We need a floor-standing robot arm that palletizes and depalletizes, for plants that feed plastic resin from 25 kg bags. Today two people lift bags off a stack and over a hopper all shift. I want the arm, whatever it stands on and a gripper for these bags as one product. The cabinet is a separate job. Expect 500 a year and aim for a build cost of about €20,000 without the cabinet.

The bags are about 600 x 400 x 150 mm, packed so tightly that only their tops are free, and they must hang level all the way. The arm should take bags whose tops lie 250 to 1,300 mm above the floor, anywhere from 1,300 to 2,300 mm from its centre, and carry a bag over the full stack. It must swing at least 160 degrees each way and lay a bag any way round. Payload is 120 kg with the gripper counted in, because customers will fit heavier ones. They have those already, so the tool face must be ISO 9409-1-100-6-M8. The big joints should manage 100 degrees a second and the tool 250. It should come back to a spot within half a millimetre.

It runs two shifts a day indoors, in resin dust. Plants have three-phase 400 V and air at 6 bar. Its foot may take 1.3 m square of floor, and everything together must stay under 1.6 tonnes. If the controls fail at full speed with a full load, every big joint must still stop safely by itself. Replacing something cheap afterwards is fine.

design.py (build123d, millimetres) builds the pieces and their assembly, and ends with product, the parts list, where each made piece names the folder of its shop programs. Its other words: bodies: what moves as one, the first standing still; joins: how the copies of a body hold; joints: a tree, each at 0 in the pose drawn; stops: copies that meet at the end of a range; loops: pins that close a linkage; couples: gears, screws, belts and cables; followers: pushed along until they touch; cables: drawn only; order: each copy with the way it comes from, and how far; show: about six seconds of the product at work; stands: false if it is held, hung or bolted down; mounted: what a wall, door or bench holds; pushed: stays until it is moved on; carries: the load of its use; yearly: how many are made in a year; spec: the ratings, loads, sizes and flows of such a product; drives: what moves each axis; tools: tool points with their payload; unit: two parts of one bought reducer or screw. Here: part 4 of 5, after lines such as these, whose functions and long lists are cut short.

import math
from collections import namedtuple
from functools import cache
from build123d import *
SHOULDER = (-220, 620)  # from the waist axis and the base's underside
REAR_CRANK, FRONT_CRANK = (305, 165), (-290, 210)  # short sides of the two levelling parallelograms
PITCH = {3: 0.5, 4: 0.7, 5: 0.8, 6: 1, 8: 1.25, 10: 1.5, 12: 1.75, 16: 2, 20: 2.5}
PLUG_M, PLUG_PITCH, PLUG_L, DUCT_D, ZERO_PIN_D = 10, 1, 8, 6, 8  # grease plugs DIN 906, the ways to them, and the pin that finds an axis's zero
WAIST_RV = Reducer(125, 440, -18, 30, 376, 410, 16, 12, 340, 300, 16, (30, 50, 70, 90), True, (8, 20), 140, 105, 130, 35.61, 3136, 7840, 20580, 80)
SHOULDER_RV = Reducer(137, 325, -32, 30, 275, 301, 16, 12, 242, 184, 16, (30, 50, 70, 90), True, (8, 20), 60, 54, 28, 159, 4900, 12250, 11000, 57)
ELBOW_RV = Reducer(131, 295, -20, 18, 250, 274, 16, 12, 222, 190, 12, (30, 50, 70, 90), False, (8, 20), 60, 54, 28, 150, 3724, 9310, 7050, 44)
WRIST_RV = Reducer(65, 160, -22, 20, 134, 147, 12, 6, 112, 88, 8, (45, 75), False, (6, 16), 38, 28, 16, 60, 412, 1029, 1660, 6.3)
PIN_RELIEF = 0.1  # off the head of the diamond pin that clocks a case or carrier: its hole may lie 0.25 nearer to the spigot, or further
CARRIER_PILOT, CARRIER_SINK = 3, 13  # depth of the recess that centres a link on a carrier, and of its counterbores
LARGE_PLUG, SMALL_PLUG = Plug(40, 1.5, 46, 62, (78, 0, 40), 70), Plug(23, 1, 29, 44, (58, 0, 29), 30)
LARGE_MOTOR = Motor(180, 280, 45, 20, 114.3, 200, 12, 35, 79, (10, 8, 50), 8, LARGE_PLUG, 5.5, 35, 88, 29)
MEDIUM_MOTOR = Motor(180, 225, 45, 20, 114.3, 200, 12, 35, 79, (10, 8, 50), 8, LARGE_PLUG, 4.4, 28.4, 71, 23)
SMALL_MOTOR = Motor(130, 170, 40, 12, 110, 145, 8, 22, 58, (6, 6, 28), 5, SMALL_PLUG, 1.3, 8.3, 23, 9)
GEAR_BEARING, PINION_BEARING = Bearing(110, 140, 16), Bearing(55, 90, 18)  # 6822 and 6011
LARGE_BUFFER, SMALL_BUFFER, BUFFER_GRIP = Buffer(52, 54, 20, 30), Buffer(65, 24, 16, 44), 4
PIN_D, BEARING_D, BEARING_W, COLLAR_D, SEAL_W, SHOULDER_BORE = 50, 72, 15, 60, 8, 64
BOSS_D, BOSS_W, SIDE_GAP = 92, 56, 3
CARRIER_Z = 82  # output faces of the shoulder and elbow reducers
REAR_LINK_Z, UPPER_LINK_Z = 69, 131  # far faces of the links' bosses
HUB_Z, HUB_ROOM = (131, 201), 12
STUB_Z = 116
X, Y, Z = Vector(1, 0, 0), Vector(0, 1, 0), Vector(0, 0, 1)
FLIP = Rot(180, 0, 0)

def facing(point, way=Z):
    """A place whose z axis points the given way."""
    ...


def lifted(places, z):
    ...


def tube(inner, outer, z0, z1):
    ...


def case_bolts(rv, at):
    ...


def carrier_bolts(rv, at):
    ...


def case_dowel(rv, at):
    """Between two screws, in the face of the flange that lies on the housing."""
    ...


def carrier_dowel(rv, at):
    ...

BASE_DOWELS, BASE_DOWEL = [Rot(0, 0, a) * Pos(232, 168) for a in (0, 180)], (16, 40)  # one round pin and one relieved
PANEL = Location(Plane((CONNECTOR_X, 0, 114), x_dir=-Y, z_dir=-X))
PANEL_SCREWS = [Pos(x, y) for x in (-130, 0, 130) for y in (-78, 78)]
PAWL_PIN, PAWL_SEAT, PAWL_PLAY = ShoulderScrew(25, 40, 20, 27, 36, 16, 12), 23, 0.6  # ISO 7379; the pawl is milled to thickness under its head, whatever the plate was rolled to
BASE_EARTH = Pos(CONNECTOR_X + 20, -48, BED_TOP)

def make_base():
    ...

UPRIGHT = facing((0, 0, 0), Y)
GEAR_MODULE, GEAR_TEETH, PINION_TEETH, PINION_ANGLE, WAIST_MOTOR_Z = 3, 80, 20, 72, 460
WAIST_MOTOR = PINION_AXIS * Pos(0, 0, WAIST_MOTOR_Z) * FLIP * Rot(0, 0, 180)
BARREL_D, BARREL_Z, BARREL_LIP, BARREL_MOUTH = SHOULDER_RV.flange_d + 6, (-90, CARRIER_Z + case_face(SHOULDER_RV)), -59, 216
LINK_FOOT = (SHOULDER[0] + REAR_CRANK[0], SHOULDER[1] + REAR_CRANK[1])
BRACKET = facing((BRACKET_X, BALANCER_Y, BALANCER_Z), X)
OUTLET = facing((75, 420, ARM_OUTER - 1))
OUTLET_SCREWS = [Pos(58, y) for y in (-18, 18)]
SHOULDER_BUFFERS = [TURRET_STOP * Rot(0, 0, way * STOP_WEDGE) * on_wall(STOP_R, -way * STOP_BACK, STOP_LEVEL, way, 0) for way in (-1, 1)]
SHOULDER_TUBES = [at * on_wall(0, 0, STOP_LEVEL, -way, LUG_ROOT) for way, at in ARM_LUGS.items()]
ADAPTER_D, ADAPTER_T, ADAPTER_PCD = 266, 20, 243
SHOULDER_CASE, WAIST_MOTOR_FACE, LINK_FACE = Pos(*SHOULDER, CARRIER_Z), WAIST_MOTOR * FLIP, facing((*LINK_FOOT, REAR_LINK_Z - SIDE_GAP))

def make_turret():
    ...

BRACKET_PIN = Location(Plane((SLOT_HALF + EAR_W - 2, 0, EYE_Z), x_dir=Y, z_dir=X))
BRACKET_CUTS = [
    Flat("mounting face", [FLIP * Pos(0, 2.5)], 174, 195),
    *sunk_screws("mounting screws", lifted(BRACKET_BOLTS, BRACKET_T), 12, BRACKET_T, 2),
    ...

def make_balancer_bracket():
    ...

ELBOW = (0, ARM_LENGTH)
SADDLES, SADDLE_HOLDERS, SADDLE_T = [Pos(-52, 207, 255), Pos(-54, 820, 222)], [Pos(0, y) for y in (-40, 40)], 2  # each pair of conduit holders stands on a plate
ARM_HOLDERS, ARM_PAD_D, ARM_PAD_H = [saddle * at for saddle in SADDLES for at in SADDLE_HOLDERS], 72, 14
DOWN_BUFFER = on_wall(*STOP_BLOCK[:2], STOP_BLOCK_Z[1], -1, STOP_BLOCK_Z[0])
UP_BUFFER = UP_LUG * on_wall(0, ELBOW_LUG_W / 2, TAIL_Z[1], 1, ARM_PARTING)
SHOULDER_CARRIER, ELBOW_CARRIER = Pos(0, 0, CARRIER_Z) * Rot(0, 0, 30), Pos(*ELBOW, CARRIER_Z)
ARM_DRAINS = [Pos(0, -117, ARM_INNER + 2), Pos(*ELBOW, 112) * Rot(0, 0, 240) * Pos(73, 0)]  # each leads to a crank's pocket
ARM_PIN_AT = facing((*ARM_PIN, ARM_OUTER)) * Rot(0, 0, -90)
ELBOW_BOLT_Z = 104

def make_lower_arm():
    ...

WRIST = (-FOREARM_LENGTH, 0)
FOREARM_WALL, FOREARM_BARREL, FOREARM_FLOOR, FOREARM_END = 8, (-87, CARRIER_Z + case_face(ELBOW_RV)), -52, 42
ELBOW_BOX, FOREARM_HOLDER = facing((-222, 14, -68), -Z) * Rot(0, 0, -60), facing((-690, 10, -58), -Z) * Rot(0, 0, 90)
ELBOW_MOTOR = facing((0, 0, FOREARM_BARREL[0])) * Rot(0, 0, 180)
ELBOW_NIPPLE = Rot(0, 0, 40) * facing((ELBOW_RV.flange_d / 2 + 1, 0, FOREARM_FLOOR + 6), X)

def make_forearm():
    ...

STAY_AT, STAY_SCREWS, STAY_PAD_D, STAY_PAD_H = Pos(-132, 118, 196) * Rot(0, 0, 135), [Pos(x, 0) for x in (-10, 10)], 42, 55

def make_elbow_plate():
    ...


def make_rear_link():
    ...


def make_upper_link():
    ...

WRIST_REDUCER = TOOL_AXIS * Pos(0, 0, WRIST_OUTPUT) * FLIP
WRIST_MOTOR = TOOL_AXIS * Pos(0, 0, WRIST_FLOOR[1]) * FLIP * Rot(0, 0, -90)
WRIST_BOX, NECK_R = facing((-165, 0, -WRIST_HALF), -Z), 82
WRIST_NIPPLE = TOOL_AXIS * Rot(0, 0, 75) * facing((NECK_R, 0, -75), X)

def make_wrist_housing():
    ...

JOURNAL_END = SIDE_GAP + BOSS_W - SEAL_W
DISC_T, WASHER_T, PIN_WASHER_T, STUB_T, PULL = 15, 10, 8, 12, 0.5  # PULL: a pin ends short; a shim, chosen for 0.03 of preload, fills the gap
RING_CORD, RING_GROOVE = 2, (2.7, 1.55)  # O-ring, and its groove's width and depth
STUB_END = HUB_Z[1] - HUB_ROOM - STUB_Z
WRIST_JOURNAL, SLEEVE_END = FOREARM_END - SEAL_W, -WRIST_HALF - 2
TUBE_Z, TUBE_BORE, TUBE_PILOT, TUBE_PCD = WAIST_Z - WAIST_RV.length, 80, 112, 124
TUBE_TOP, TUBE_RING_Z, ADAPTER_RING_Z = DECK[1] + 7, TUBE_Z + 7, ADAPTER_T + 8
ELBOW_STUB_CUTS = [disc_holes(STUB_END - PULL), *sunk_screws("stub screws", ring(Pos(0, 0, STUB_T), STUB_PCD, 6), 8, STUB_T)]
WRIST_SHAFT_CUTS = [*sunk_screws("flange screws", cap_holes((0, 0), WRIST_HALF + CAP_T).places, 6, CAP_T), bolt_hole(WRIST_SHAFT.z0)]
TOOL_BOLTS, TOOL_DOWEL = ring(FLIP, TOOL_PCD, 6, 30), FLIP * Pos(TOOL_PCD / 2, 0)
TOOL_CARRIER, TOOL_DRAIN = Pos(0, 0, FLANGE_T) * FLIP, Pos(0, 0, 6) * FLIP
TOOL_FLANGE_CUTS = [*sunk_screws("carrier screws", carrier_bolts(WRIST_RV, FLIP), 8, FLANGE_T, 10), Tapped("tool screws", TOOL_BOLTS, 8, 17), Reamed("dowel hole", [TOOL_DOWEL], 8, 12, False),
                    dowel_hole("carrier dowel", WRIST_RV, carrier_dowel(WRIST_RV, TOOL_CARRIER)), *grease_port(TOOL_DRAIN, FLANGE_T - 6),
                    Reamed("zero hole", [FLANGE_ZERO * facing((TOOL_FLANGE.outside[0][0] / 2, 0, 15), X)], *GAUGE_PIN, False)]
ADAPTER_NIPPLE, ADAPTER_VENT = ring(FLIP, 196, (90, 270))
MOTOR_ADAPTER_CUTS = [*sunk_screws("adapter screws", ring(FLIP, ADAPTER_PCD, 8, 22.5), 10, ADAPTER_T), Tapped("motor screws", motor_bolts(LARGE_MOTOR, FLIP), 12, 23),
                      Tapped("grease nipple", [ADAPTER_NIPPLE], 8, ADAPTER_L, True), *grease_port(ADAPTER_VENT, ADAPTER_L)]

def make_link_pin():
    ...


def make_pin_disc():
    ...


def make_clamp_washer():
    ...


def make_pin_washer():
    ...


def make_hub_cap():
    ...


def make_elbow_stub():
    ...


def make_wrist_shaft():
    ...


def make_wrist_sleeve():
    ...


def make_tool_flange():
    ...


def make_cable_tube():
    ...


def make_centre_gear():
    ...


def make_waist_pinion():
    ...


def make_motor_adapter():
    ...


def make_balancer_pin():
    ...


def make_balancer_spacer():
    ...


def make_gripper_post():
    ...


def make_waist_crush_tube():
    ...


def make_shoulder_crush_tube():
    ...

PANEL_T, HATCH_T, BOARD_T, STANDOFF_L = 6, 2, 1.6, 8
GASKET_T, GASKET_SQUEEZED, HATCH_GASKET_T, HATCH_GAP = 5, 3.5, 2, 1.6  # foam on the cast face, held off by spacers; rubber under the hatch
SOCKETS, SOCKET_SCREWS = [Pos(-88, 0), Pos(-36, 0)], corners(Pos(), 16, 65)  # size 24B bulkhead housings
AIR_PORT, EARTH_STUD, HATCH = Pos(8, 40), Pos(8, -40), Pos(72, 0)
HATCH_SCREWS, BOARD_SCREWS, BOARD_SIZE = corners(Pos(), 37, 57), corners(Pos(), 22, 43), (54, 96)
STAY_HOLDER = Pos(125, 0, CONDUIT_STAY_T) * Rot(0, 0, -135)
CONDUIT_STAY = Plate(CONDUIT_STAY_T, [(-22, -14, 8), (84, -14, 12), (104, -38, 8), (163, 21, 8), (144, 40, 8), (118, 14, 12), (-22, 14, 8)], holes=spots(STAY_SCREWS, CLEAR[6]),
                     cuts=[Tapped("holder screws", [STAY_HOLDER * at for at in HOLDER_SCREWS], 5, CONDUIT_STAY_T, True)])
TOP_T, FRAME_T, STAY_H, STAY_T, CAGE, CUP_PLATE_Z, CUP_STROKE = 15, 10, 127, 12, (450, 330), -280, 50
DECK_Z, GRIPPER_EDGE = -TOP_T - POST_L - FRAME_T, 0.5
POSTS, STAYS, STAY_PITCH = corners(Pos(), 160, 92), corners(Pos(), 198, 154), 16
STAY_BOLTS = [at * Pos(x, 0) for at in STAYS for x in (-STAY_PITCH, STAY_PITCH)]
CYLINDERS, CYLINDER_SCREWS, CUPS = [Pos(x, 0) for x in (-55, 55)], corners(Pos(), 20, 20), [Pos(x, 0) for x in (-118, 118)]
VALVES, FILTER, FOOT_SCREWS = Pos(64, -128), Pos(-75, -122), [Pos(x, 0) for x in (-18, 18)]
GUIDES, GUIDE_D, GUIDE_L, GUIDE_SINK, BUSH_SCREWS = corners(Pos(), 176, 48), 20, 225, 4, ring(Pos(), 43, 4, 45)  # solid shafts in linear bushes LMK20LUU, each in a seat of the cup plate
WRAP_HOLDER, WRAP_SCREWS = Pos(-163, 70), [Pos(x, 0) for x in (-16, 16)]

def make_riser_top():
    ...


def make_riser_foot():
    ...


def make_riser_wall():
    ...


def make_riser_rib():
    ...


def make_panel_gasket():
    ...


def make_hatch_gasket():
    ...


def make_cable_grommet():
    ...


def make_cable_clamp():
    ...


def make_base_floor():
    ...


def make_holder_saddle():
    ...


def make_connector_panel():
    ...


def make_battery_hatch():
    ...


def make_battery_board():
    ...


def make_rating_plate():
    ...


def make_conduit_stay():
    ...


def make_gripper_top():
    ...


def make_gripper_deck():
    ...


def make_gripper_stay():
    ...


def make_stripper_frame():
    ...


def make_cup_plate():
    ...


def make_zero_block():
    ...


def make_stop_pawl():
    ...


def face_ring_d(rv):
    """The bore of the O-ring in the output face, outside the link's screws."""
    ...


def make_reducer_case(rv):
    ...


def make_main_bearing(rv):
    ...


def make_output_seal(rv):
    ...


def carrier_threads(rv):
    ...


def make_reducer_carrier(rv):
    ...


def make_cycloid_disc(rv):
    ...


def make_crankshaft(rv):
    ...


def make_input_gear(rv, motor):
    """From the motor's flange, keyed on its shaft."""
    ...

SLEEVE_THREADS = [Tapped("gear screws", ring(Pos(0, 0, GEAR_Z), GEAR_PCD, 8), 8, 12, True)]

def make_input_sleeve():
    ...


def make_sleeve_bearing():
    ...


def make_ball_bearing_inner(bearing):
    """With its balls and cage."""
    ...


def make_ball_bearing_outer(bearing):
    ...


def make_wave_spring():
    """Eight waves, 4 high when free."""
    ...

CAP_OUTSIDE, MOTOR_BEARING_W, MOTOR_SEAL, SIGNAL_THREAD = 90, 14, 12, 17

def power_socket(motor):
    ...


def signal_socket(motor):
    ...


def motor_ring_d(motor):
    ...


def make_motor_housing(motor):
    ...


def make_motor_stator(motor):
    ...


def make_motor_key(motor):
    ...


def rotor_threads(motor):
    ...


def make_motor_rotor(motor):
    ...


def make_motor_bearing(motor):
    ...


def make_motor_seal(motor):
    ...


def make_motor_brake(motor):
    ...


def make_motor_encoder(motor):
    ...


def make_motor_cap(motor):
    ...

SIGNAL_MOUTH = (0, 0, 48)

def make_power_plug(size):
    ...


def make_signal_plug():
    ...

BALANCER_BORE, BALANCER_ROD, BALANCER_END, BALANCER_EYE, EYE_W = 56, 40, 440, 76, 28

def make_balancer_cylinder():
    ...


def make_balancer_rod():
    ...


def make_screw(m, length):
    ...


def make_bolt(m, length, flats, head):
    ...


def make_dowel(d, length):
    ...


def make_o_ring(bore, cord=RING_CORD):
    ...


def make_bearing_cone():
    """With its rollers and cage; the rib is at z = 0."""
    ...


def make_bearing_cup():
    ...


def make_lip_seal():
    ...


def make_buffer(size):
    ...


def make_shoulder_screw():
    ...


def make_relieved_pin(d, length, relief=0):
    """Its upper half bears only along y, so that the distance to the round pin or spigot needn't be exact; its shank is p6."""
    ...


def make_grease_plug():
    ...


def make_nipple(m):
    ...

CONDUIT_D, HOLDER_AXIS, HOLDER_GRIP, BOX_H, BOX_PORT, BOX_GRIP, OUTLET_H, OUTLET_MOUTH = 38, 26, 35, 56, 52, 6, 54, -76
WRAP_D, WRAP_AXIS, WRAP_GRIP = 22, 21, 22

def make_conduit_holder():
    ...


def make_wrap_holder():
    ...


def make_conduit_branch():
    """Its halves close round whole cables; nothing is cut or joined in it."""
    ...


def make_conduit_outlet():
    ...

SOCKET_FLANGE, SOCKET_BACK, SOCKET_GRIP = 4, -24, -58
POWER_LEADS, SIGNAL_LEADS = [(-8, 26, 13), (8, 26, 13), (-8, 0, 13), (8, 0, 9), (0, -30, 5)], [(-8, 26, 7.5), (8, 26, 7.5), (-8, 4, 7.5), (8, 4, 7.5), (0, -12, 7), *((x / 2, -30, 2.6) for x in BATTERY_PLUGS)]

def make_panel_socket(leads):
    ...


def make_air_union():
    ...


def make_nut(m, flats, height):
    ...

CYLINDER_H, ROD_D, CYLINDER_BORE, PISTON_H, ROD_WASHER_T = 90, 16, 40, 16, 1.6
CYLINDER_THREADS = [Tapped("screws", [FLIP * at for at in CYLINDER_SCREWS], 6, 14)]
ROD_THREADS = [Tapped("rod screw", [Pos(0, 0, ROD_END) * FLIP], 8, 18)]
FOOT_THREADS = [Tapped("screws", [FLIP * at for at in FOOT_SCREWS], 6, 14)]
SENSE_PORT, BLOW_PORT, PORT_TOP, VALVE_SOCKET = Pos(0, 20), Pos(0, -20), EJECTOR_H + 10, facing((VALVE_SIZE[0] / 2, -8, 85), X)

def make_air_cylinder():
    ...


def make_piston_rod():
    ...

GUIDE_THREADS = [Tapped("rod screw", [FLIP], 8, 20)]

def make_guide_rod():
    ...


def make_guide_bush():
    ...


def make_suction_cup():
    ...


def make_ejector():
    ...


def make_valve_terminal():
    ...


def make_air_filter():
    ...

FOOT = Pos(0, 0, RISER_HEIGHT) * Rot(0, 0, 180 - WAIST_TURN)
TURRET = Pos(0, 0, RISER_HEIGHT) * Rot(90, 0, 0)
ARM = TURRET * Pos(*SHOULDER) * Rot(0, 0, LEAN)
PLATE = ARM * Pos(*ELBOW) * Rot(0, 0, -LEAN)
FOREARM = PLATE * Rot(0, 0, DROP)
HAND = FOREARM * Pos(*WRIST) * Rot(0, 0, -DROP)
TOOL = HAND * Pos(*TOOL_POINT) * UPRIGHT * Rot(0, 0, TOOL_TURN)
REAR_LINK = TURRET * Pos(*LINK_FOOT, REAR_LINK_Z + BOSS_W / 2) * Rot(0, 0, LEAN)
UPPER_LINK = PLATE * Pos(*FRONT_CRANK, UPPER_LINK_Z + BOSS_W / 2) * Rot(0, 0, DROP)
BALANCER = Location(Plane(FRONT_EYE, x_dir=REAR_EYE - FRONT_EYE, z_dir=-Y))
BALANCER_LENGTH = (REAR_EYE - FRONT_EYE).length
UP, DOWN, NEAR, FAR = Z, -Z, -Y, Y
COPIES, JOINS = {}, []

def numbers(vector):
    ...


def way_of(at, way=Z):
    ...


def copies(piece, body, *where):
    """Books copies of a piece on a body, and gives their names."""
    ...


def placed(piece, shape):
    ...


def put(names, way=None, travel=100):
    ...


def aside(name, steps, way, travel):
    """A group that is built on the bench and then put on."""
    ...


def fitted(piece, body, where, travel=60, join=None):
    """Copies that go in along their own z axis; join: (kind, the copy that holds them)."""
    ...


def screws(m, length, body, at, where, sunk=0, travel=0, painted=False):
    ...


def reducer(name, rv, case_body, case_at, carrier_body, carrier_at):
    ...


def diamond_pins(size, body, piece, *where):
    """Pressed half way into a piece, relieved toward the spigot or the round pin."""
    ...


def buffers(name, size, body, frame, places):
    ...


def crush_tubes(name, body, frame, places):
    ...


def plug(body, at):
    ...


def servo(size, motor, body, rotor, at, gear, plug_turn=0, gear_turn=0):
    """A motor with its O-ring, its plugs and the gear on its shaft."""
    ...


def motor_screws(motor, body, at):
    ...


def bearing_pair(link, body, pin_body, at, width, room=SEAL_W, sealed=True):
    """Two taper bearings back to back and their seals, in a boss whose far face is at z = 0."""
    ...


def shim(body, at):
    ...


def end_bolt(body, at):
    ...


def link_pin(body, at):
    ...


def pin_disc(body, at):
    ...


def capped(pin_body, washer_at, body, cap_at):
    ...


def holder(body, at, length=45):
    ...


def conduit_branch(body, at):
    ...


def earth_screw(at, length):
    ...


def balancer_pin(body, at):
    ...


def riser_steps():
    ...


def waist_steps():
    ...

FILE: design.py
def shoulder_steps():
    case, carrier, motor = TURRET * SHOULDER_CASE, ARM * SHOULDER_CARRIER, TURRET * SHOULDER_MOTOR
    steps = buffers("Large buffer", LARGE_BUFFER, "turret", TURRET, SHOULDER_BUFFERS) + diamond_pins(SHOULDER_RV.dowel, "turret", "Turret-1", case_dowel(SHOULDER_RV, case))
    steps += aside("shoulder reducer", reducer("Shoulder", SHOULDER_RV, "turret", case, "lower arm", carrier), NEAR, 280)
    steps += screws(12, 50, "turret", case, case_bolts(SHOULDER_RV, Pos(0, 0, SHOULDER_RV.flange_top)))
    arm = put(copies("Lower arm", "lower arm", ARM)) + [step for at in ARM_DRAINS for step in plug("lower arm", ARM * at)]
    arm += diamond_pins(SHOULDER_RV.dowel, "lower arm", "Lower arm-1", carrier_dowel(SHOULDER_RV, carrier), carrier_dowel(ELBOW_RV, ARM * ELBOW_CARRIER))
    arm += crush_tubes("Shoulder crush tube", "lower arm", ARM, SHOULDER_TUBES) + buffers("Small buffer", SMALL_BUFFER, "lower arm", ARM, [UP_BUFFER])
    steps += aside("lower arm", arm, NEAR, 300)
    steps += screws(16, 150, "lower arm", carrier, carrier_bolts(SHOULDER_RV, Pos(0, 0, -SHOULDER_RV.length) * FLIP), CARRIER_SINK, 40)
    steps += aside("motor adapter", put(copies("Motor adapter", "turret", motor)) + fitted("Adapter ring", "turret", [motor * Pos(0, 0, ADAPTER_RING_Z)], 20), FAR, 40)
    steps += screws(10, 25, "turret", motor, MOTOR_ADAPTER_CUTS[0].places, 10.5)
    return steps + fitted("Grease nipple", "turret", [motor * ADAPTER_NIPPLE], 20) + plug("turret", motor * ADAPTER_VENT)


def turret_motor_steps():
    waist, shoulder = TURRET * WAIST_MOTOR, TURRET * SHOULDER_MOTOR
    steps = aside("waist motor", servo("Large", LARGE_MOTOR, "turret", "waist rotor", waist, "Waist pinion", 0, 180 / PINION_TEETH - PINION_ANGLE), UP, 200) + motor_screws(LARGE_MOTOR, "turret", waist)
    return steps + aside("shoulder motor", servo("Large", LARGE_MOTOR, "turret", "shoulder rotor", shoulder, "Shoulder input gear"), FAR, 220) + motor_screws(LARGE_MOTOR, "turret", shoulder)


def elbow_steps():
    case, carrier, motor = FOREARM * Pos(0, 0, CARRIER_Z), ARM * ELBOW_CARRIER, FOREARM * ELBOW_MOTOR
    steps = put(copies("Forearm", "forearm", FOREARM)) + diamond_pins(ELBOW_RV.dowel, "forearm", "Forearm-1", case_dowel(ELBOW_RV, case))
    steps += aside("elbow reducer", reducer("Elbow", ELBOW_RV, "forearm", case, "lower arm", carrier), NEAR, 140)
    steps += screws(12, 40, "forearm", case, case_bolts(ELBOW_RV, Pos(0, 0, ELBOW_RV.flange_top)))
    steps += bearing_pair("Forearm-1", "forearm", "wrist", FOREARM * Pos(*WRIST, -FOREARM_END), 2 * FOREARM_END)
    steps += buffers("Small buffer", SMALL_BUFFER, "forearm", FOREARM, [DOWN_BUFFER]) + fitted("Grease nipple", "forearm", [FOREARM * ELBOW_NIPPLE], 20)
    steps = aside("forearm", steps, FAR, 100) + screws(12, 40, "lower arm", carrier, carrier_bolts(ELBOW_RV, Pos(0, 0, ELBOW_BOLT_Z - CARRIER_Z)), painted=True)
    steps += aside("elbow motor", servo("Medium", MEDIUM_MOTOR, "forearm", "elbow rotor", motor, "Elbow input gear", 90), FAR, 200) + motor_screws(MEDIUM_MOTOR, "forearm", motor)
    stub = ARM * Pos(*ELBOW, STUB_Z)
    return steps + fitted("Elbow stub", "lower arm", [stub]) + screws(8, 20, "lower arm", stub, ELBOW_STUB_CUTS[1].places, 8.5)


def wrist_steps():
    case, motor = HAND * WRIST_REDUCER, HAND * WRIST_MOTOR
    steps = put(copies("Wrist housing", "wrist", HAND)) + diamond_pins(WRIST_RV.dowel, "wrist", "Wrist housing-1", case_dowel(WRIST_RV, case))
    steps += aside("wrist reducer", reducer("Wrist", WRIST_RV, "wrist", case, "flange", TOOL * TOOL_CARRIER), DOWN, 60)
    steps += screws(6, 30, "wrist", case, case_bolts(WRIST_RV, Pos(0, 0, WRIST_RV.flange_top)))
    flange = put(copies("Tool flange", "flange", TOOL)) + diamond_pins(WRIST_RV.dowel, "flange", "Tool flange-1", carrier_dowel(WRIST_RV, TOOL * TOOL_CARRIER)) + plug("flange", TOOL * TOOL_DRAIN)
    steps += aside("tool flange", flange, DOWN, 30) + screws(8, 30, "flange", TOOL, TOOL_FLANGE_CUTS[0].places, 10)
    steps += aside("wrist motor", servo("Small", SMALL_MOTOR, "wrist", "wrist rotor", motor, "Wrist input gear", -90), UP, 400) + motor_screws(SMALL_MOTOR, "wrist", motor)
    steps += link_pin("wrist", HAND * Pos(*FRONT_CRANK, UPPER_LINK_Z - SIDE_GAP)) + fitted("Small grease nipple", "wrist", [HAND * WRIST_NIPPLE], 20)
    steps = aside("wrist", steps, -X, 200) + fitted("Wrist shaft", "wrist", [HAND], 220) + screws(6, 16, "wrist", HAND, WRIST_SHAFT_CUTS[0].places, 6.5, painted=True)
    end = HAND * Pos(0, 0, SLEEVE_END) * FLIP
    return steps + put(copies("Wrist sleeve", "wrist", HAND), FAR, 80) + shim("wrist", end) + end_bolt("wrist", end)


def linkage_steps():
    foot, top = TURRET * Pos(*LINK_FOOT, REAR_LINK_Z - SIDE_GAP), REAR_LINK * Pos(*ELBOW, BOSS_W / 2)
    front, nose = PLATE * Pos(*FRONT_CRANK, UPPER_LINK_Z - SIDE_GAP), HAND * Pos(*FRONT_CRANK, UPPER_LINK_Z - SIDE_GAP)
    on_pin, pin_end = Pos(0, 0, SIDE_GAP), Pos(0, 0, JOURNAL_END)
    steps = link_pin("turret", foot)
    link = put(copies("Rear link", "rear link", REAR_LINK)) + link_pin("rear link", top) + bearing_pair("Rear link-1", "rear link", "turret", foot * on_pin, BOSS_W, sealed=False)
    steps += aside("rear link", link, NEAR, 200) + capped("turret", foot * pin_end, "rear link", REAR_LINK * Pos(0, 0, BOSS_W / 2))
    crank = put(copies("Elbow plate", "elbow plate", PLATE)) + link_pin("elbow plate", front)
    crank += bearing_pair("Elbow plate-1", "elbow plate", "lower arm", PLATE * Pos(0, 0, HUB_Z[0]), HUB_Z[1] - HUB_Z[0], HUB_ROOM, False)
    crank += bearing_pair("Elbow plate-1", "elbow plate", "rear link", top * on_pin, BOSS_W)
    steps += aside("elbow plate", crank, NEAR, 220) + capped("lower arm", ARM * Pos(*ELBOW, STUB_Z + STUB_END), "elbow plate", PLATE * Pos(0, 0, HUB_Z[1])) + pin_disc("rear link", top * pin_end)
    link = put(copies("Upper link", "upper link", UPPER_LINK)) + bearing_pair("Upper link-1", "upper link", "elbow plate", front * on_pin, BOSS_W)
    link += bearing_pair("Upper link-1", "upper link", "wrist", nose * on_pin, BOSS_W)
    return steps + aside("upper link", link, NEAR, 100) + pin_disc("elbow plate", front * pin_end) + pin_disc("wrist", nose * pin_end)


def balancer_steps():
    bracket, rod = TURRET * BRACKET, BALANCER * Pos(BALANCER_LENGTH, 0) * Rot(0, 0, 180)
    unit = copies("Balancer cylinder", "balancer", BALANCER) + copies("Balancer rod", "balancer rod", rod)
    sides = [side * Pos(0, 0, EYE_W / 2 + 0.2) for side in (Pos(), FLIP)]
    steps = put(unit, way_of(BALANCER, X), 800) + put(copies("Balancer spacer", "lower arm", *(BALANCER * at for at in sides)), way_of(ARM, -Y), 110) + balancer_pin("lower arm", ARM * ARM_PIN_AT)
    steps += fitted("Balancer bracket", "turret", [bracket], 100) + screws(12, 50, "turret", bracket, BRACKET_CUTS[1].places, 2)
    return steps + put(copies("Balancer spacer", "turret", *(rod * at for at in sides)), X, 100) + balancer_pin("turret", bracket * BRACKET_PIN)


def wiring_steps():
    panel = FOOT * PANEL * Pos(0, 0, GASKET_SQUEEZED)
    outside = panel * Pos(0, 0, PANEL_T)
    hatch = outside * HATCH * Pos(0, 0, HATCH_GAP)
    steps = put(copies("Connector panel", "base", panel)) + fitted("Power socket", "base", [outside * SOCKETS[0]]) + fitted("Signal socket", "base", [outside * SOCKETS[1]])
    steps += screws(4, 10, "base", outside, lifted([at * s for at in SOCKETS for s in SOCKET_SCREWS], SOCKET_FLANGE), travel=30)
    steps += fitted("Air union", "base", [outside * AIR_PORT]) + fitted("Union nut", "base", [panel * AIR_PORT * FLIP])
    steps += earth_screw(panel * EARTH_STUD * FLIP, 10)
    gasket = fitted("Panel gasket", "base", [panel * Pos(0, 0, -(GASKET_T + GASKET_SQUEEZED) / 2)]) + fitted("Panel spacer", "base", [FOOT * PANEL * at for at in PANEL_SCREWS], 20)
    steps = gasket + aside("connector panel", steps, way_of(panel), 80) + screws(6, 20, "base", outside, PANEL_SCREWS) + earth_screw(FOOT * BASE_EARTH * Pos(0, 0, -1), 16)
    steps += fitted("Hatch gasket", "base", [hatch * Pos(0, 0, -(HATCH_GASKET_T + HATCH_GAP) / 2)])
    inward = hatch * Pos(0, 0, HATCH_T) * FLIP
    board = put(copies("Battery hatch", "base", hatch)) + put(names := copies("Standoff", "base", *(inward * at for at in BOARD_SCREWS)), way_of(hatch), 20)
    JOINS.extend([name, "Battery hatch-1", "press"] for name in names)
    board += fitted("Battery board", "base", [inward * Pos(0, 0, STANDOFF_L)], 20) + screws(3, 6, "base", inward, lifted(BOARD_SCREWS, STANDOFF_L + BOARD_T))
    steps += aside("battery hatch", board, way_of(hatch), 60) + screws(4, 10, "base", hatch, lifted(HATCH_SCREWS, HATCH_T))
    steps += fitted("Conduit outlet", "turret", [TURRET * OUTLET]) + screws(6, 65, "turret", TURRET * OUTLET, lifted(OUTLET_SCREWS, OUTLET_H - 4))
    steps += fitted("Holder saddle", "lower arm", [ARM * at for at in SADDLES], 20) + [step for at in lifted(ARM_HOLDERS, SADDLE_T) for step in holder("lower arm", ARM * at)]
    steps += fitted("Conduit stay", "elbow plate", [PLATE * STAY_AT]) + screws(6, 16, "elbow plate", PLATE * STAY_AT, lifted(STAY_SCREWS, CONDUIT_STAY.thickness))
    steps += holder("elbow plate", PLATE * STAY_AT * STAY_HOLDER, 40) + holder("forearm", FOREARM * FOREARM_HOLDER)
    return steps + conduit_branch("forearm", FOREARM * ELBOW_BOX) + conduit_branch("wrist", HAND * WRIST_BOX)


def gripper_steps():
    deck, cups, frame = TOOL * Pos(0, 0, DECK_Z), TOOL * Pos(0, 0, CUP_PLATE_Z), TOOL * Pos(0, 0, DECK_Z - STAY_H - FRAME_T)
    under = lambda places: [at * FLIP for at in places]
    steps = fitted("Dowel 8x20", "flange", [TOOL * TOOL_DOWEL * Pos(0, 0, -11)], 30, ("press", "Tool flange-1"))
    top = put(copies("Gripper top", "flange", TOOL * Pos(0, 0, -TOP_T))) + put(copies("Gripper post", "flange", *(deck * at for at in lifted(POSTS, FRAME_T))), DOWN, 30)
    top += fitted("Wrap holder", "flange", [TOOL * WRAP_HOLDER]) + screws(5, 35, "flange", TOOL * WRAP_HOLDER, lifted(WRAP_SCREWS, WRAP_GRIP), travel=20)
    steps += aside("gripper top", top + screws(8, 30, "flange", TOOL, POSTS), DOWN, 40) + screws(8, 30, "flange", TOOL, lifted(TOOL_BOLTS, TOP_T))
    cage = put(copies("Gripper deck", "flange", deck))
    for at in lifted(CYLINDERS, FRAME_T):
        cage += put(copies("Air cylinder", "flange", deck * at) + copies("Piston rod", "cups", deck * at), UP, 120)
    cage += fitted("Guide bush", "flange", [deck * at for at in lifted(GUIDES, FRAME_T)], 20) + screws(5, 12, "flange", deck, lifted([at * s for at in GUIDES for s in BUSH_SCREWS], FRAME_T + 3), travel=80)
    cage += fitted("Valve terminal", "flange", [deck * VALVES * Pos(0, 0, FRAME_T)]) + fitted("Air filter", "flange", [deck * FILTER * Pos(0, 0, FRAME_T)])
    cage += fitted("Signal plug", "flange", [deck * VALVES * Pos(0, 0, FRAME_T) * VALVE_SOCKET], 20)
    cage += screws(6, 20, "flange", deck, under([at * s for at in CYLINDERS for s in CYLINDER_SCREWS] + [at * s for at in (VALVES, FILTER) for s in FOOT_SCREWS]))
    cage += put(copies("Gripper stay", "flange", *(deck * at * facing((0, STAY_T / 2, -STAY_H / 2), -Y) for at in STAYS)), DOWN, 30) + screws(6, 20, "flange", deck, lifted(STAY_BOLTS, FRAME_T))
    cage += put(copies("Stripper frame", "flange", frame), DOWN, 30) + screws(6, 20, "flange", frame, under(STAY_BOLTS))
    steps += aside("gripper cage", cage, DOWN, 180) + screws(8, 25, "flange", deck, under(POSTS))
    steps += put(copies("Guide rod", "cups", *(cups * at for at in lifted(GUIDES, FRAME_T - GUIDE_SINK))), DOWN, 300)
    steps += put(copies("Cup plate", "cups", cups), DOWN, 100) + fitted("Rod washer", "cups", [cups * at for at in under(GUIDES)], 20)
    steps += screws(8, 25, "cups", cups, lifted(under(GUIDES), ROD_WASHER_T) + under(CYLINDERS))
    steps += put(copies("Ejector", "cups", *(cups * at for at in lifted(CUPS, FRAME_T))), way_of(TOOL, -Y), 250)
    return steps + put(copies("Suction cup", "cups", *(cups * at for at in CUPS)), DOWN, 80)


SHOULDER_MOTOR = facing((*SHOULDER, BARREL_Z[0] - ADAPTER_T)) * Rot(0, 0, -90)
ORDER = riser_steps() + waist_steps() + shoulder_steps() + turret_motor_steps() + elbow_steps() + wrist_steps() + linkage_steps() + balancer_steps() + wiring_steps() + gripper_steps()

if __name__ == "__main__":
    assembly = Compound(children=[
        *placed("Riser foot", make_riser_foot()),  # Riser foot
        *placed("Riser top", make_riser_top()),  # Riser top
        *placed("Riser rib", make_riser_rib()),  # Riser rib
        *placed("Riser wall", make_riser_wall()),  # Riser wall
        *placed("Dowel 16x40", make_dowel(16, 40)),  # Dowel 16x40
        *placed("Relieved pin", make_relieved_pin(*BASE_DOWEL)),  # Relieved pin
        *placed("Relieved pin 8x20", make_relieved_pin(*WAIST_RV.dowel, PIN_RELIEF)),  # Relieved pin 8x20
        *placed("Relieved pin 6x16", make_relieved_pin(*WRIST_RV.dowel, PIN_RELIEF)),  # Relieved pin 6x16
        *placed("Base", make_base()),  # Base
        *placed("Dowel 6x16", make_dowel(6, 16)),  # Dowel 6x16
        *placed("Dowel 8x20", make_dowel(8, 20)),  # Dowel 8x20
        *placed("Small buffer", make_buffer(SMALL_BUFFER)),  # Small buffer
        *placed("Waist crush tube", make_waist_crush_tube()),  # Waist crush tube
        *placed("Shoulder crush tube", make_shoulder_crush_tube()),  # Shoulder crush tube
        *placed("Stop pawl", make_stop_pawl()),  # Stop pawl
        *placed("Shoulder screw", make_shoulder_screw()),  # Shoulder screw
        *placed("Grease plug", make_grease_plug()),  # Grease plug
        *placed("Zero block", make_zero_block()),  # Zero block
        *placed("Rating plate", make_rating_plate()),  # Rating plate
        *placed("Waist reducer case", make_reducer_case(WAIST_RV)),  # Waist reducer case
        *placed("Waist reducer carrier", make_reducer_carrier(WAIST_RV)),  # Waist reducer carrier
        *placed("Waist main bearing", make_main_bearing(WAIST_RV)),  # Waist main bearing
        *placed("Waist output seal", make_output_seal(WAIST_RV)),  # Waist output seal
        *placed("Waist cycloid disc", make_cycloid_disc(WAIST_RV)),  # Waist cycloid disc
        *placed("Waist crankshaft", make_crankshaft(WAIST_RV)),  # Waist crankshaft
        *placed("Waist input sleeve", make_input_sleeve()),  # Waist input sleeve
        *placed("Waist sleeve bearing", make_sleeve_bearing()),  # Waist sleeve bearing
        *placed("Waist case ring", make_o_ring(WAIST_RV.spigot_d - 3)),  # Waist case ring
        *placed("Waist face ring", make_o_ring(face_ring_d(WAIST_RV))),  # Waist face ring
        *placed("Centre gear", make_centre_gear()),  # Centre gear
        *placed("Gear bearing inner", make_ball_bearing_inner(GEAR_BEARING)),  # Gear bearing inner
        *placed("Gear bearing outer", make_ball_bearing_outer(GEAR_BEARING)),  # Gear bearing outer
        *placed("Wave spring", make_wave_spring()),  # Wave spring
        *placed("Turret", make_turret()),  # Turret
        *placed("Cable tube", make_cable_tube()),  # Cable tube
        *placed("Tube ring", make_o_ring(85, 3)),  # Tube ring
        *placed("Tube pilot ring", make_o_ring(TUBE_PILOT - 3)),  # Tube pilot ring
        *placed("Anchor washer", tube(21, 37, 0, 4)),  # Anchor washer
        *placed("Jacking nut", make_nut(12, 18, 10.8)),  # Jacking nut
        *placed("Jacking screw", make_bolt(12, 60, 18, 7.5)),  # Jacking screw
        *placed("Cable grommet", make_cable_grommet()),  # Cable grommet
        *placed("Cable clamp", make_cable_clamp()),  # Cable clamp
        *placed("Base floor", make_base_floor()),  # Base floor
        *placed("Large motor housing", make_motor_housing(LARGE_MOTOR)),  # Large motor housing
        *placed("Large motor stator", make_motor_stator(LARGE_MOTOR)),  # Large motor stator
        *placed("Large motor seal", make_motor_seal(LARGE_MOTOR)),  # Large motor seal
        *placed("Large motor brake", make_motor_brake(LARGE_MOTOR)),  # Large motor brake
        *placed("Large motor encoder", make_motor_encoder(LARGE_MOTOR)),  # Large motor encoder
        *placed("Large motor cap", make_motor_cap(LARGE_MOTOR)),  # Large motor cap
        *placed("Large motor bearing", make_motor_bearing(LARGE_MOTOR)),  # Large motor bearing
        *placed("Large motor rotor", make_motor_rotor(LARGE_MOTOR)),  # Large motor rotor
        *placed("Large motor key", make_motor_key(LARGE_MOTOR)),  # Large motor key
        *placed("Motor ring", make_o_ring(motor_ring_d(LARGE_MOTOR))),  # Motor ring
        *placed("Waist pinion", make_waist_pinion()),  # Waist pinion
        *placed("Pinion bearing inner", make_ball_bearing_inner(PINION_BEARING)),  # Pinion bearing inner
        *placed("Pinion bearing outer", make_ball_bearing_outer(PINION_BEARING)),  # Pinion bearing outer
        *placed("Power plug M40", make_power_plug(LARGE_PLUG)),  # Power plug M40
        *placed("Power plug M23", make_power_plug(SMALL_PLUG)),  # Power plug M23
        *placed("Signal plug", make_signal_plug()),  # Signal plug
        *placed("Grease nipple", make_nipple(8)),  # Grease nipple
        *placed("Large buffer", make_buffer(LARGE_BUFFER)),  # Large buffer
        *placed("Shoulder reducer case", make_reducer_case(SHOULDER_RV)),  # Shoulder reducer case
        *placed("Shoulder reducer carrier", make_reducer_carrier(SHOULDER_RV)),  # Shoulder reducer carrier
        *placed("Shoulder main bearing", make_main_bearing(SHOULDER_RV)),  # Shoulder main bearing
        *placed("Shoulder output seal", make_output_seal(SHOULDER_RV)),  # Shoulder output seal
        *placed("Shoulder cycloid disc", make_cycloid_disc(SHOULDER_RV)),  # Shoulder cycloid disc
        *placed("Shoulder crankshaft", make_crankshaft(SHOULDER_RV)),  # Shoulder crankshaft
        *placed("Shoulder case ring", make_o_ring(SHOULDER_RV.spigot_d - 3)),  # Shoulder case ring
        *placed("Shoulder face ring", make_o_ring(face_ring_d(SHOULDER_RV))),  # Shoulder face ring
        *placed("Lower arm", make_lower_arm()),  # Lower arm
        *placed("Motor adapter", make_motor_adapter()),  # Motor adapter
        *placed("Adapter ring", make_o_ring(BARREL_MOUTH - 3)),  # Adapter ring
        *placed("Shoulder input gear", make_input_gear(SHOULDER_RV, LARGE_MOTOR)),  # Shoulder input gear
        *placed("Forearm", make_forearm()),  # Forearm
        *placed("Elbow reducer case", make_reducer_case(ELBOW_RV)),  # Elbow reducer case
        *placed("Elbow reducer carrier", make_reducer_carrier(ELBOW_RV)),  # Elbow reducer carrier
        *placed("Elbow main bearing", make_main_bearing(ELBOW_RV)),  # Elbow main bearing

        *placed("Elbow output seal", make_output_seal(ELBOW_RV)),  # Elbow output seal
        *placed("Elbow cycloid disc", make_cycloid_disc(ELBOW_RV)),  # Elbow cycloid disc
        *placed("Elbow crankshaft", make_crankshaft(ELBOW_RV)),  # Elbow crankshaft
        *placed("Elbow case ring", make_o_ring(ELBOW_RV.spigot_d - 3)),  # Elbow case ring
        *placed("Elbow face ring", make_o_ring(face_ring_d(ELBOW_RV))),  # Elbow face ring
        *placed("Bearing cone", make_bearing_cone()),  # Bearing cone
        *placed("Bearing cup", make_bearing_cup()),  # Bearing cup
        *placed("Lip seal", make_lip_seal()),  # Lip seal
        *placed("Painted screw M12x40", make_screw(12, 40)),  # Painted screw M12x40
        *placed("Medium motor housing", make_motor_housing(MEDIUM_MOTOR)),  # Medium motor housing
        *placed("Medium motor stator", make_motor_stator(MEDIUM_MOTOR)),  # Medium motor stator
        *placed("Medium motor seal", make_motor_seal(MEDIUM_MOTOR)),  # Medium motor seal
        *placed("Medium motor brake", make_motor_brake(MEDIUM_MOTOR)),  # Medium motor brake
        *placed("Medium motor encoder", make_motor_encoder(MEDIUM_MOTOR)),  # Medium motor encoder
        *placed("Medium motor cap", make_motor_cap(MEDIUM_MOTOR)),  # Medium motor cap
        *placed("Medium motor bearing", make_motor_bearing(MEDIUM_MOTOR)),  # Medium motor bearing
        *placed("Medium motor rotor", make_motor_rotor(MEDIUM_MOTOR)),  # Medium motor rotor
        *placed("Medium motor key", make_motor_key(MEDIUM_MOTOR)),  # Medium motor key
        *placed("Elbow input gear", make_input_gear(ELBOW_RV, MEDIUM_MOTOR)),  # Elbow input gear
        *placed("Elbow stub", make_elbow_stub()),  # Elbow stub
        *placed("Wrist housing", make_wrist_housing()),  # Wrist housing
        *placed("Wrist reducer case", make_reducer_case(WRIST_RV)),  # Wrist reducer case
        *placed("Wrist reducer carrier", make_reducer_carrier(WRIST_RV)),  # Wrist reducer carrier
        *placed("Wrist main bearing", make_main_bearing(WRIST_RV)),  # Wrist main bearing
        *placed("Wrist output seal", make_output_seal(WRIST_RV)),  # Wrist output seal
        *placed("Wrist cycloid disc", make_cycloid_disc(WRIST_RV)),  # Wrist cycloid disc
        *placed("Wrist crankshaft", make_crankshaft(WRIST_RV)),  # Wrist crankshaft
        *placed("Wrist case ring", make_o_ring(WRIST_RV.spigot_d - 3)),  # Wrist case ring
        *placed("Wrist face ring", make_o_ring(face_ring_d(WRIST_RV))),  # Wrist face ring
        *placed("Tool flange", make_tool_flange()),  # Tool flange
        *placed("Small motor housing", make_motor_housing(SMALL_MOTOR)),  # Small motor housing
        *placed("Small motor stator", make_motor_stator(SMALL_MOTOR)),  # Small motor stator
        *placed("Small motor seal", make_motor_seal(SMALL_MOTOR)),  # Small motor seal
        *placed("Small motor brake", make_motor_brake(SMALL_MOTOR)),  # Small motor brake
        *placed("Small motor encoder", make_motor_encoder(SMALL_MOTOR)),  # Small motor encoder
        *placed("Small motor cap", make_motor_cap(SMALL_MOTOR)),  # Small motor cap
        *placed("Small motor bearing", make_motor_bearing(SMALL_MOTOR)),  # Small motor bearing
        *placed("Small motor rotor", make_motor_rotor(SMALL_MOTOR)),  # Small motor rotor
        *placed("Small motor key", make_motor_key(SMALL_MOTOR)),  # Small motor key
        *placed("Small motor ring", make_o_ring(motor_ring_d(SMALL_MOTOR))),  # Small motor ring
        *placed("Wrist input gear", make_input_gear(WRIST_RV, SMALL_MOTOR)),  # Wrist input gear
        *placed("Link pin", make_link_pin()),  # Link pin
        *placed("Pin washer", make_pin_washer()),  # Pin washer
        *placed("Pin bolt", make_bolt(16, 30, 24, 10)),  # Pin bolt
        *placed("Small grease nipple", make_nipple(6)),  # Small grease nipple
        *placed("Wrist shaft", make_wrist_shaft()),  # Wrist shaft
        *placed("Painted screw M6x16", make_screw(6, 16)),  # Painted screw M6x16
        *placed("Wrist sleeve", make_wrist_sleeve()),  # Wrist sleeve
        *placed("Shim", tube(40, PIN_D, 0, PULL)),  # Shim
        *placed("Rear link", make_rear_link()),  # Rear link
        *placed("Clamp washer", make_clamp_washer()),  # Clamp washer
        *placed("Hub cap", make_hub_cap()),  # Hub cap
        *placed("Elbow plate", make_elbow_plate()),  # Elbow plate
        *placed("Pin disc", make_pin_disc()),  # Pin disc
        *placed("Painted screw M6x20", make_screw(6, 20)),  # Painted screw M6x20
        *placed("Upper link", make_upper_link()),  # Upper link
        *placed("Balancer cylinder", make_balancer_cylinder()),  # Balancer cylinder
        *placed("Balancer rod", make_balancer_rod()),  # Balancer rod
        *placed("Balancer spacer", make_balancer_spacer()),  # Balancer spacer
        *placed("Balancer pin", make_balancer_pin()),  # Balancer pin
        *placed("Balancer bracket", make_balancer_bracket()),  # Balancer bracket
        *placed("Connector panel", make_connector_panel()),  # Connector panel
        *placed("Power socket", make_panel_socket(POWER_LEADS)),  # Power socket
        *placed("Signal socket", make_panel_socket(SIGNAL_LEADS)),  # Signal socket
        *placed("Air union", make_air_union()),  # Air union
        *placed("Union nut", make_nut(20, 24, 6)),  # Union nut
        *placed("Earth lug", tube(6.4, 12, 0, 1.6)),  # Earth lug
        *placed("Earth washer", tube(6.4, 12, 0, 1.6)),  # Earth washer
        *placed("Toothed washer", tube(6.4, 11, 0, 0.7)),  # Toothed washer
        *placed("Panel gasket", make_panel_gasket()),  # Panel gasket
        *placed("Panel spacer", tube(6.4, 10, 0, GASKET_SQUEEZED)),  # Panel spacer
        *placed("Hatch gasket", make_hatch_gasket()),  # Hatch gasket
        *placed("Battery hatch", make_battery_hatch()),  # Battery hatch
        *placed("Standoff", tube(3, 4.2, 0, STANDOFF_L)),  # Standoff
        *placed("Battery board", make_battery_board()),  # Battery board
        *placed("Conduit outlet", make_conduit_outlet()),  # Conduit outlet
        *placed("Holder saddle", make_holder_saddle()),  # Holder saddle
        *placed("Conduit holder", make_conduit_holder()),  # Conduit holder
        *placed("Conduit stay", make_conduit_stay()),  # Conduit stay
        *placed("Conduit branch", make_conduit_branch()),  # Conduit branch
        *placed("Gripper top", make_gripper_top()),  # Gripper top
        *placed("Gripper post", make_gripper_post()),  # Gripper post
        *placed("Wrap holder", make_wrap_holder()),  # Wrap holder
        *placed("Gripper deck", make_gripper_deck()),  # Gripper deck
        *placed("Air cylinder", make_air_cylinder()),  # Air cylinder
        *placed("Piston rod", make_piston_rod()),  # Piston rod
        *placed("Guide bush", make_guide_bush()),  # Guide bush
        *placed("Guide rod", make_guide_rod()),  # Guide rod
        *placed("Rod washer", tube(8.4, 16, 0, ROD_WASHER_T)),  # Rod washer
        *placed("Valve terminal", make_valve_terminal()),  # Valve terminal
        *placed("Air filter", make_air_filter()),  # Air filter
        *placed("Gripper stay", make_gripper_stay()),  # Gripper stay
        *placed("Stripper frame", make_stripper_frame()),  # Stripper frame
        *placed("Cup plate", make_cup_plate()),  # Cup plate
        *placed("Ejector", make_ejector()),  # Ejector
        *placed("Suction cup", make_suction_cup()),  # Suction cup
        *placed("Screw M3x6", make_screw(3, 6)),  # Screw M3x6
        *placed("Screw M4x10", make_screw(4, 10)),  # Screw M4x10
        *placed("Screw M5x12", make_screw(5, 12)),  # Screw M5x12
        *placed("Screw M5x16", make_screw(5, 16)),  # Screw M5x16
        *placed("Screw M5x25", make_screw(5, 25)),  # Screw M5x25
        *placed("Screw M5x35", make_screw(5, 35)),  # Screw M5x35
        *placed("Screw M5x40", make_screw(5, 40)),  # Screw M5x40
        *placed("Screw M5x45", make_screw(5, 45)),  # Screw M5x45
        *placed("Screw M5x60", make_screw(5, 60)),  # Screw M5x60
        *placed("Screw M6x10", make_screw(6, 10)),  # Screw M6x10
        *placed("Screw M6x16", make_screw(6, 16)),  # Screw M6x16
        *placed("Screw M6x20", make_screw(6, 20)),  # Screw M6x20
        *placed("Screw M6x25", make_screw(6, 25)),  # Screw M6x25
        *placed("Screw M6x30", make_screw(6, 30)),  # Screw M6x30
        *placed("Screw M6x65", make_screw(6, 65)),  # Screw M6x65
        *placed("Screw M8x16", make_screw(8, 16)),  # Screw M8x16
        *placed("Screw M8x20", make_screw(8, 20)),  # Screw M8x20
        *placed("Screw M8x25", make_screw(8, 25)),  # Screw M8x25
        *placed("Screw M8x30", make_screw(8, 30)),  # Screw M8x30
        *placed("Screw M8x80", make_screw(8, 80)),  # Screw M8x80
        *placed("Screw M10x25", make_screw(10, 25)),  # Screw M10x25
        *placed("Screw M12x40", make_screw(12, 40)),  # Screw M12x40
        *placed("Screw M12x50", make_screw(12, 50)),  # Screw M12x50
        *placed("Screw M16x140", make_screw(16, 140)),  # Screw M16x140
        *placed("Screw M16x150", make_screw(16, 150)),  # Screw M16x150
        *placed("Screw M20x80", make_screw(20, 80)),  # Screw M20x80
    ])


# ---------------------------------------------------------------- pieces
ORANGE, BLACK = "#f5a00f paint", "black paint"
IRON, SHAFT_STEEL, GEAR_STEEL, ALUMINIUM, PLATE_STEEL, WEAR_STEEL = "ductile iron", "alloy steel 42CrMo4", "case-hardening steel 16MnCr5", "aluminium 6061-T6", "mild steel S235", "wear steel 450 HB"
MADE = {
    **{name: (IRON, ORANGE) for name in ("Base", "Turret", "Lower arm", "Forearm", "Elbow plate", "Rear link", "Upper link", "Wrist housing", "Balancer bracket")},
    **{name: ("steel C45", ORANGE) for name in ("Pin disc", "Hub cap", "Motor adapter")},
    **{name: ("steel C45", "blackened steel") for name in ("Pin washer", "Clamp washer", "Wrist sleeve", "Tool flange", "Cable tube", "Balancer spacer")},
    **{name: (SHAFT_STEEL, "steel") for name in ("Link pin", "Elbow stub")}, "Wrist shaft": (SHAFT_STEEL, ORANGE), "Balancer pin": (SHAFT_STEEL, "blackened steel"),
    **{name: (GEAR_STEEL, "steel") for name in ("Centre gear", "Waist pinion")},
    **{name: (PLATE_STEEL, BLACK) for name in ("Riser foot", "Riser wall", "Riser rib", "Riser top", "Holder saddle")},
    **{name: (PLATE_STEEL, ORANGE) for name in ("Connector panel", "Battery hatch", "Base floor", "Waist crush tube", "Shoulder crush tube")}, "Stop pawl": (WEAR_STEEL, ORANGE),
    "Conduit stay": (PLATE_STEEL, "zinc steel"), "Zero block": (PLATE_STEEL, "#8a2f10 paint"),
    **{name: (ALUMINIUM, "aluminium") for name in ("Gripper top", "Gripper post", "Gripper deck", "Gripper stay", "Stripper frame", "Cup plate", "Rating plate", "Cable clamp")},
    "Panel gasket": ("foam", "black rubber"), **{name: ("rubber NBR", "black rubber") for name in ("Hatch gasket", "Cable grommet")}, "Battery board": ("FR4", "green plastic"),
}


def thread(at, d, pitch, length, male=False):
    return {"male": male, "d": d, "pitch": pitch, "from": numbers(at.position), "to": numbers((at * Pos(0, 0, -length)).position)}


def threads_of(features):
    return [thread(at, f.d, f.pitch, f.depth) for f in features for at in f.places]


def bought(name, finish, grams, material="steel", threads=()):
    return {"bought": name, "finish": finish, "material": material, "grams": round(grams, 1), **({"threads": list(threads)} if threads else {})}


def reducer_pieces(name, rv):
    unit, g = f"two-stage cycloidal reducer {rv.flange_d} mm, ratio {rv.ratio}, {rv.rated} N m, {rv.tilt} N m of tilt, with {'input sleeve and drain, sealed at both ends' if rv is WAIST_RV else 'input gear'}", rv.kg * 1000
    return {f"{name} reducer case": bought(unit, ORANGE, 0.27 * g), f"{name} reducer carrier": bought(unit, "steel", 0.37 * g, threads=threads_of(carrier_threads(rv))),
            f"{name} main bearing": bought(unit, "chrome", 0.02 * g), f"{name} output seal": bought(unit, "black rubber", 0.002 * g, "rubber NBR"),
            f"{name} cycloid disc": bought(unit, "dark grey steel", 0.115 * g), f"{name} crankshaft": bought(unit, "steel", 0.011 * g),
            **({"Waist input sleeve": bought(unit, "steel", 0.04 * g, threads=threads_of(SLEEVE_THREADS)), "Waist sleeve bearing": bought(unit, "chrome", 500)} if rv is WAIST_RV
               else {f"{name} input gear": bought(unit, "steel", 0.03 * g)}),
            f"{name} case ring": {"bought": f"ORING {rv.spigot_d - 3}x{RING_CORD}"}, f"{name} face ring": {"bought": f"ORING {face_ring_d(rv)}x{RING_CORD}"}}


def motor_pieces(size, motor):
    unit, g = f"AC servo motor 400 V {motor.kw} kW, {motor.rated} N m, flange {motor.frame}, with thermal protector, 24 V brake and 23 bit absolute encoder", motor.kg * 1000
    return {f"{size} motor housing": bought(unit, BLACK, 0.26 * g, "aluminium", [thread(power_socket(motor) * Pos(0, 0, 14), motor.plug.thread, motor.plug.pitch, 12, True)]),
            f"{size} motor stator": bought(unit, "copper", 0.36 * g), f"{size} motor rotor": bought(unit, "steel", 0.22 * g, threads=threads_of(rotor_threads(motor))),
            f"{size} motor key": bought(unit, "steel", 0.001 * g), f"{size} motor bearing": bought(unit, "chrome", 0.01 * g), f"{size} motor seal": bought(unit, "black rubber", 20, "rubber NBR"),
            f"{size} motor brake": bought(unit, "zinc steel", 0.12 * g), f"{size} motor encoder": bought(unit, "green plastic", 90, "FR4"),
            f"{size} motor cap": bought(unit, BLACK, 180, "aluminium", [thread(signal_socket(motor) * Pos(0, 0, 12), SIGNAL_THREAD, 1, 10, True)])}


TAPER_BEARING, THIN_BEARING, SEALED_BEARING = "taper roller bearing 32910, 50 x 72 x 15", "ball bearing 6822, 110 x 140 x 16", "ball bearing 6011-2RS, 55 x 90 x 18"
GAS_SPRING, AIR_CYLINDER = "nitrogen gas spring balancer 18 to 25 kN, 145 to 200 bar, stroke 185, with sealed and greased spherical bearing eyes", "compact pneumatic cylinder, bore 40, stroke 50, long rod 16, mounting 40 x 40"
PIECES = {
    **{name: {"folder": name.lower().replace(" ", "_"), "material": material, "finish": finish} for name, (material, finish) in MADE.items()},
    **reducer_pieces("Waist", WAIST_RV), **reducer_pieces("Shoulder", SHOULDER_RV), **reducer_pieces("Elbow", ELBOW_RV), **reducer_pieces("Wrist", WRIST_RV),
    **motor_pieces("Large", LARGE_MOTOR), **motor_pieces("Medium", MEDIUM_MOTOR), **motor_pieces("Small", SMALL_MOTOR),
    **{name: {"bought": "ISO4762 " + name.split()[-1], "finish": "blackened steel" if name.startswith("Screw") else ORANGE} for name in COPIES if name.startswith(("Screw", "Painted screw"))},
    "Pin bolt": {"bought": "ISO4017 M16x30"}, "Jacking screw": {"bought": "ISO4017 M12x60"}, "Jacking nut": {"bought": "ISO4032 M12"}, "Earth washer": {"bought": "ISO7089 M6"}, "Rod washer": {"bought": "ISO7089 M8"},
    "Standoff": {"bought": "STANDOFF M3x8"},
    **{name: {"bought": "ISO2338 " + name.split()[-1]} for name in COPIES if name.startswith("Dowel")},
    "Anchor washer": bought("hardened washer EN 14399-6, 21 x 37 x 4, 300 HV", "blackened steel", 22), "Relieved pin": bought("diamond locating pin 16 x 40, hardened", "steel", 50),
    **{f"Relieved pin {d}x{length}": bought(f"diamond locating pin {d} x {length}, head {d - PIN_RELIEF:g}, hardened", "steel", grams) for (d, length), grams in ((WAIST_RV.dowel, 6.3), (WRIST_RV.dowel, 2.8))},
    "Shoulder screw": bought(f"socket shoulder screw ISO 7379 {PAWL_PIN.d} x {PAWL_PIN.length}, M{PAWL_PIN.m}, 12.9", "blackened steel", 330, threads=[thread(Pos(), PAWL_PIN.m, PITCH[PAWL_PIN.m], PAWL_PIN.thread, True)]),
    "Grease plug": bought(f"socket pipe plug DIN 906 M{PLUG_M} x {PLUG_PITCH}", ORANGE, 3, threads=[thread(Pos(), PLUG_M, PLUG_PITCH, PLUG_L, True)]),
    "Wave spring": {**bought("wave spring washer 130 x 139.5 x 0.65, eight waves, 4 high when free, 400 N at 2", "blackened steel", 10, "spring steel"), "flexible": True},
    "Motor ring": {"bought": f"ORING {motor_ring_d(LARGE_MOTOR)}x{RING_CORD}"}, "Small motor ring": {"bought": f"ORING {motor_ring_d(SMALL_MOTOR)}x{RING_CORD}"}, "Tube ring": {"bought": "ORING 85x3"},
    "Tube pilot ring": {"bought": f"ORING {TUBE_PILOT - 3}x{RING_CORD}"}, "Adapter ring": {"bought": f"ORING {BARREL_MOUTH - 3}x{RING_CORD}"},
    "Shim": bought(f"shim ring DIN 988 40 x 50 x {PULL}", "steel", 2.8), "Panel spacer": bought(f"spacer sleeve 6.4 x 10 x {GASKET_SQUEEZED}", "zinc steel", 1.3),
    "Bearing cone": bought(TAPER_BEARING, "steel", 120), "Bearing cup": bought(TAPER_BEARING, "chrome", 70), "Lip seal": bought("rotary shaft seal 60 x 72 x 8", "black rubber", 14, "rubber NBR"),
    "Gear bearing inner": bought(THIN_BEARING, "steel", 240), "Gear bearing outer": bought(THIN_BEARING, "chrome", 260),
    "Pinion bearing inner": bought(SEALED_BEARING, "steel", 200), "Pinion bearing outer": bought(SEALED_BEARING, "chrome", 190),
    "Balancer cylinder": bought(GAS_SPRING, BLACK, 9500), "Balancer rod": bought(GAS_SPRING, "chrome", 3600),
    **{f"{name} buffer": bought("polyurethane buffer pad {} x {} x {}, 95 Shore A, on a steel back".format(*size), "black rubber", grams, "TPU")
       for name, size, grams in (("Large", LARGE_BUFFER, 120), ("Small", SMALL_BUFFER, 55))},
    "Grease nipple": bought("grease nipple DIN 71412 M8", "zinc steel", 6, threads=[thread(Pos(), 8, PITCH[8], 7, True)]),
    "Small grease nipple": bought("grease nipple DIN 71412 M6", "zinc steel", 4, threads=[thread(Pos(), 6, PITCH[6], 7, True)]),
    **{f"Power plug M{size.thread}": bought(f"keyed angled motor plug M{size.thread}, {size.amps} A, with brake contacts", "nickel", grams, "zinc", [thread(Pos(0, 0, 14), size.thread, size.pitch, 11)])
       for size, grams in ((LARGE_PLUG, 480), (SMALL_PLUG, 160))},
    "Signal plug": bought("keyed signal plug M17", "nickel", 60, "zinc", [thread(Pos(0, 0, 12), SIGNAL_THREAD, 1, 9)]),
    "Power socket": bought("heavy-duty bulkhead socket 24B, a keyed module for each motor with contacts of 70 A and brake contacts of 16 A, with grip frame", "grey paint", 520, "aluminium"),
    "Signal socket": bought("heavy-duty bulkhead socket 24B, a keyed and shielded module for each encoder and for the tool, with grip frame", "grey paint", 460, "aluminium"),
    "Air union": bought("push-in bulkhead union for 10 mm tube, M20 x 1", "nickel", 45, "brass", [thread(Pos(), 20, 1, 22, True)]),
    "Union nut": bought("bulkhead nut M20 x 1", "nickel", 10, "brass", [thread(Pos(0, 0, 6), 20, 1, 6)]), "Earth lug": bought("ring cable lug M6, 6 mm2", "tin", 1.2, "copper"),
    "Toothed washer": bought("toothed lock washer DIN 6798 A 6.4", "zinc steel", 0.3),
    "Conduit outlet": bought("flanged conduit elbow NW36", "black plastic", 210, "PA6"), "Conduit holder": bought("conduit holder NW36", "dark grey plastic", 55, "PA6"),
    "Conduit branch": bought("split conduit distributor 80 x 80, two ports NW36 and two split glands", "grey paint", 260, "aluminium"), "Wrap holder": bought("conduit clamp NW17", "dark grey plastic", 18, "PA6"),
    "Guide bush": bought("flanged linear ball bush LMK20LUU", "chrome", 260), "Guide rod": bought(f"hardened linear shaft {GUIDE_D} h6 x {GUIDE_L}, one end tapped M8", "chrome", 545, threads=threads_of(GUIDE_THREADS)),
    "Air cylinder": bought(AIR_CYLINDER, "aluminium", 420, "aluminium", threads_of(CYLINDER_THREADS)), "Piston rod": bought(AIR_CYLINDER, "chrome", 290, threads=threads_of(ROD_THREADS)),
    "Valve terminal": bought("valve terminal 24 V, three bistable 5/2 valves, a double 3/2 blow-off valve, two vacuum switches", "light grey plastic", 1050, "aluminium",
                             [*threads_of(FOOT_THREADS), thread(VALVE_SOCKET * Pos(0, 0, 12), SIGNAL_THREAD, 1, 10, True)]),
    "Air filter": bought("filter regulator G1/4, 10 bar, with gauge", "white plastic", 450, "aluminium", threads_of(FOOT_THREADS)),
    "Ejector": bought("multi-stage vacuum ejector with silencer, check valve, sensing port and blow-off port", "dark grey plastic", 420, "aluminium", [thread(FLIP, 20, 1.5, 18)]),
    "Suction cup": bought("bellows suction cup for bags, 150 mm, M20 x 1.5 stem", "grey rubber", 330, "rubber NBR", [thread(Pos(0, 0, 24), 20, 1.5, 22, True)]),
}

# ---------------------------------------------------------------- cables
# The cabinet is left out; its two plugs and its air hose end on the connector panel.
# Rails: 3 x 400 V, 10 kVA, through the cabinet's four servo drivers; 24 V, 6 A for brakes and valves; 5 V, 1 A for the encoders;
#   3.6 V from two lithium cells on the battery board, which keep the encoders' turn count; air at 6 bar.
# Waist, shoulder: 17 A, 42 A peak, 45 A driver, power socket and M40 plug of 70 A, 4 x 4 + 2 x 1 mm2 (13 mm). Elbow: 12 A, 22 A peak, 35 A driver, the same socket, cable and plug.
# Flange: 4 A, 11 A peak, 15 A driver, power socket, M23 plug of 30 A, 4 x 1 + 2 x 0.5 mm2 (9 mm).
# Brakes: 24 V, 1 A each, a brake output of each driver, by the pair in the motor's cable; they hold without current.
# Encoders: each driver's feedback input, signal socket, a shielded cable of three pairs (7.5 mm): data, 5 V, cell.
# Valves and vacuum switches: 24 V, 0.5 A, the cabinet's inputs and outputs, signal socket, the tool cable (7 mm). A 6 mm tube brings each cup's vacuum to its switch.
# Of the four valves one works the cylinders and one each ejector. To let go, the ejectors are shut off and the fourth blows into both cups, past the check valves, through a 6 mm tube each.
# Stop buttons (cabinet, pendant, gate): two channels open both mains contactors, take the drivers' torque off and drop the brakes.
# Earth: 6 mm2 from the power socket to the panel's earth screw, a lead of its own from the cabinet to the base's, and a core in each motor cable.
# The cabinet's breakers and drivers fuse every rail; each cell has its fuse and diode on the board. The motors cool through their flanges: there is no fan.
# Each cable is one made-up length from its module in a base socket to its keyed plug, and is laid into the grommets, the split conduits and their branches.
# The waist's cables are laid straight with the waist at zero. Between their two clamps 1.06 m or more lie free, in a loop on the base's floor: 170 degrees a metre, of the 180 that they bear.
def stations(body, frame, *points):
    """Points of a cable's way, each (x, y, z, and its heading) in the frame."""
    return [(body, (frame * Pos(*p[:3])).position, way_of(frame, Vector(*p[3:]).normalized())) for p in points]


def strand(route, radius, angle, side=X + Y + Z, twist=0):
    """The way of one cable in a bundle, beside its middle."""
    beside = []
    for k, (body, at, way) in enumerate(route):
        side = (side - way * side.dot(way)).normalized()
        beside.append((body, at + side.rotate(Axis((0, 0, 0), way), angle + twist * k / len(route)) * radius, way))
    return beside


def backward(route):
    return [(body, at, -way) for body, at, way in route[::-1]]


def cable(d, finish, *legs):
    return {"d": d, "finish": finish, "through": [[body, numbers(at), numbers(way)] for leg in legs for body, at, way in leg]}


def power_end(body, at, motor, turn=0):
    return stations(body, at * power_socket(motor) * Rot(0, 0, turn), (*motor.plug.mouth, -1, 0, 0))


def signal_end(body, at, motor):
    return stations(body, at * signal_socket(motor), (*SIGNAL_MOUTH, 0, 0, -1))


def on_deck(*points):
    return stations("turret", TURRET * UPRIGHT, *points)


def on_panel(at, *points):
    return stations("base", FOOT * PANEL * Pos(0, 0, GASKET_SQUEEZED + PANEL_T) * at, *points)


def round_the_base(angle, r, z, inward=0, rise=0):
    return stations("base", FOOT * Rot(0, 0, angle), (r, 0, z, -inward, -1, rise))
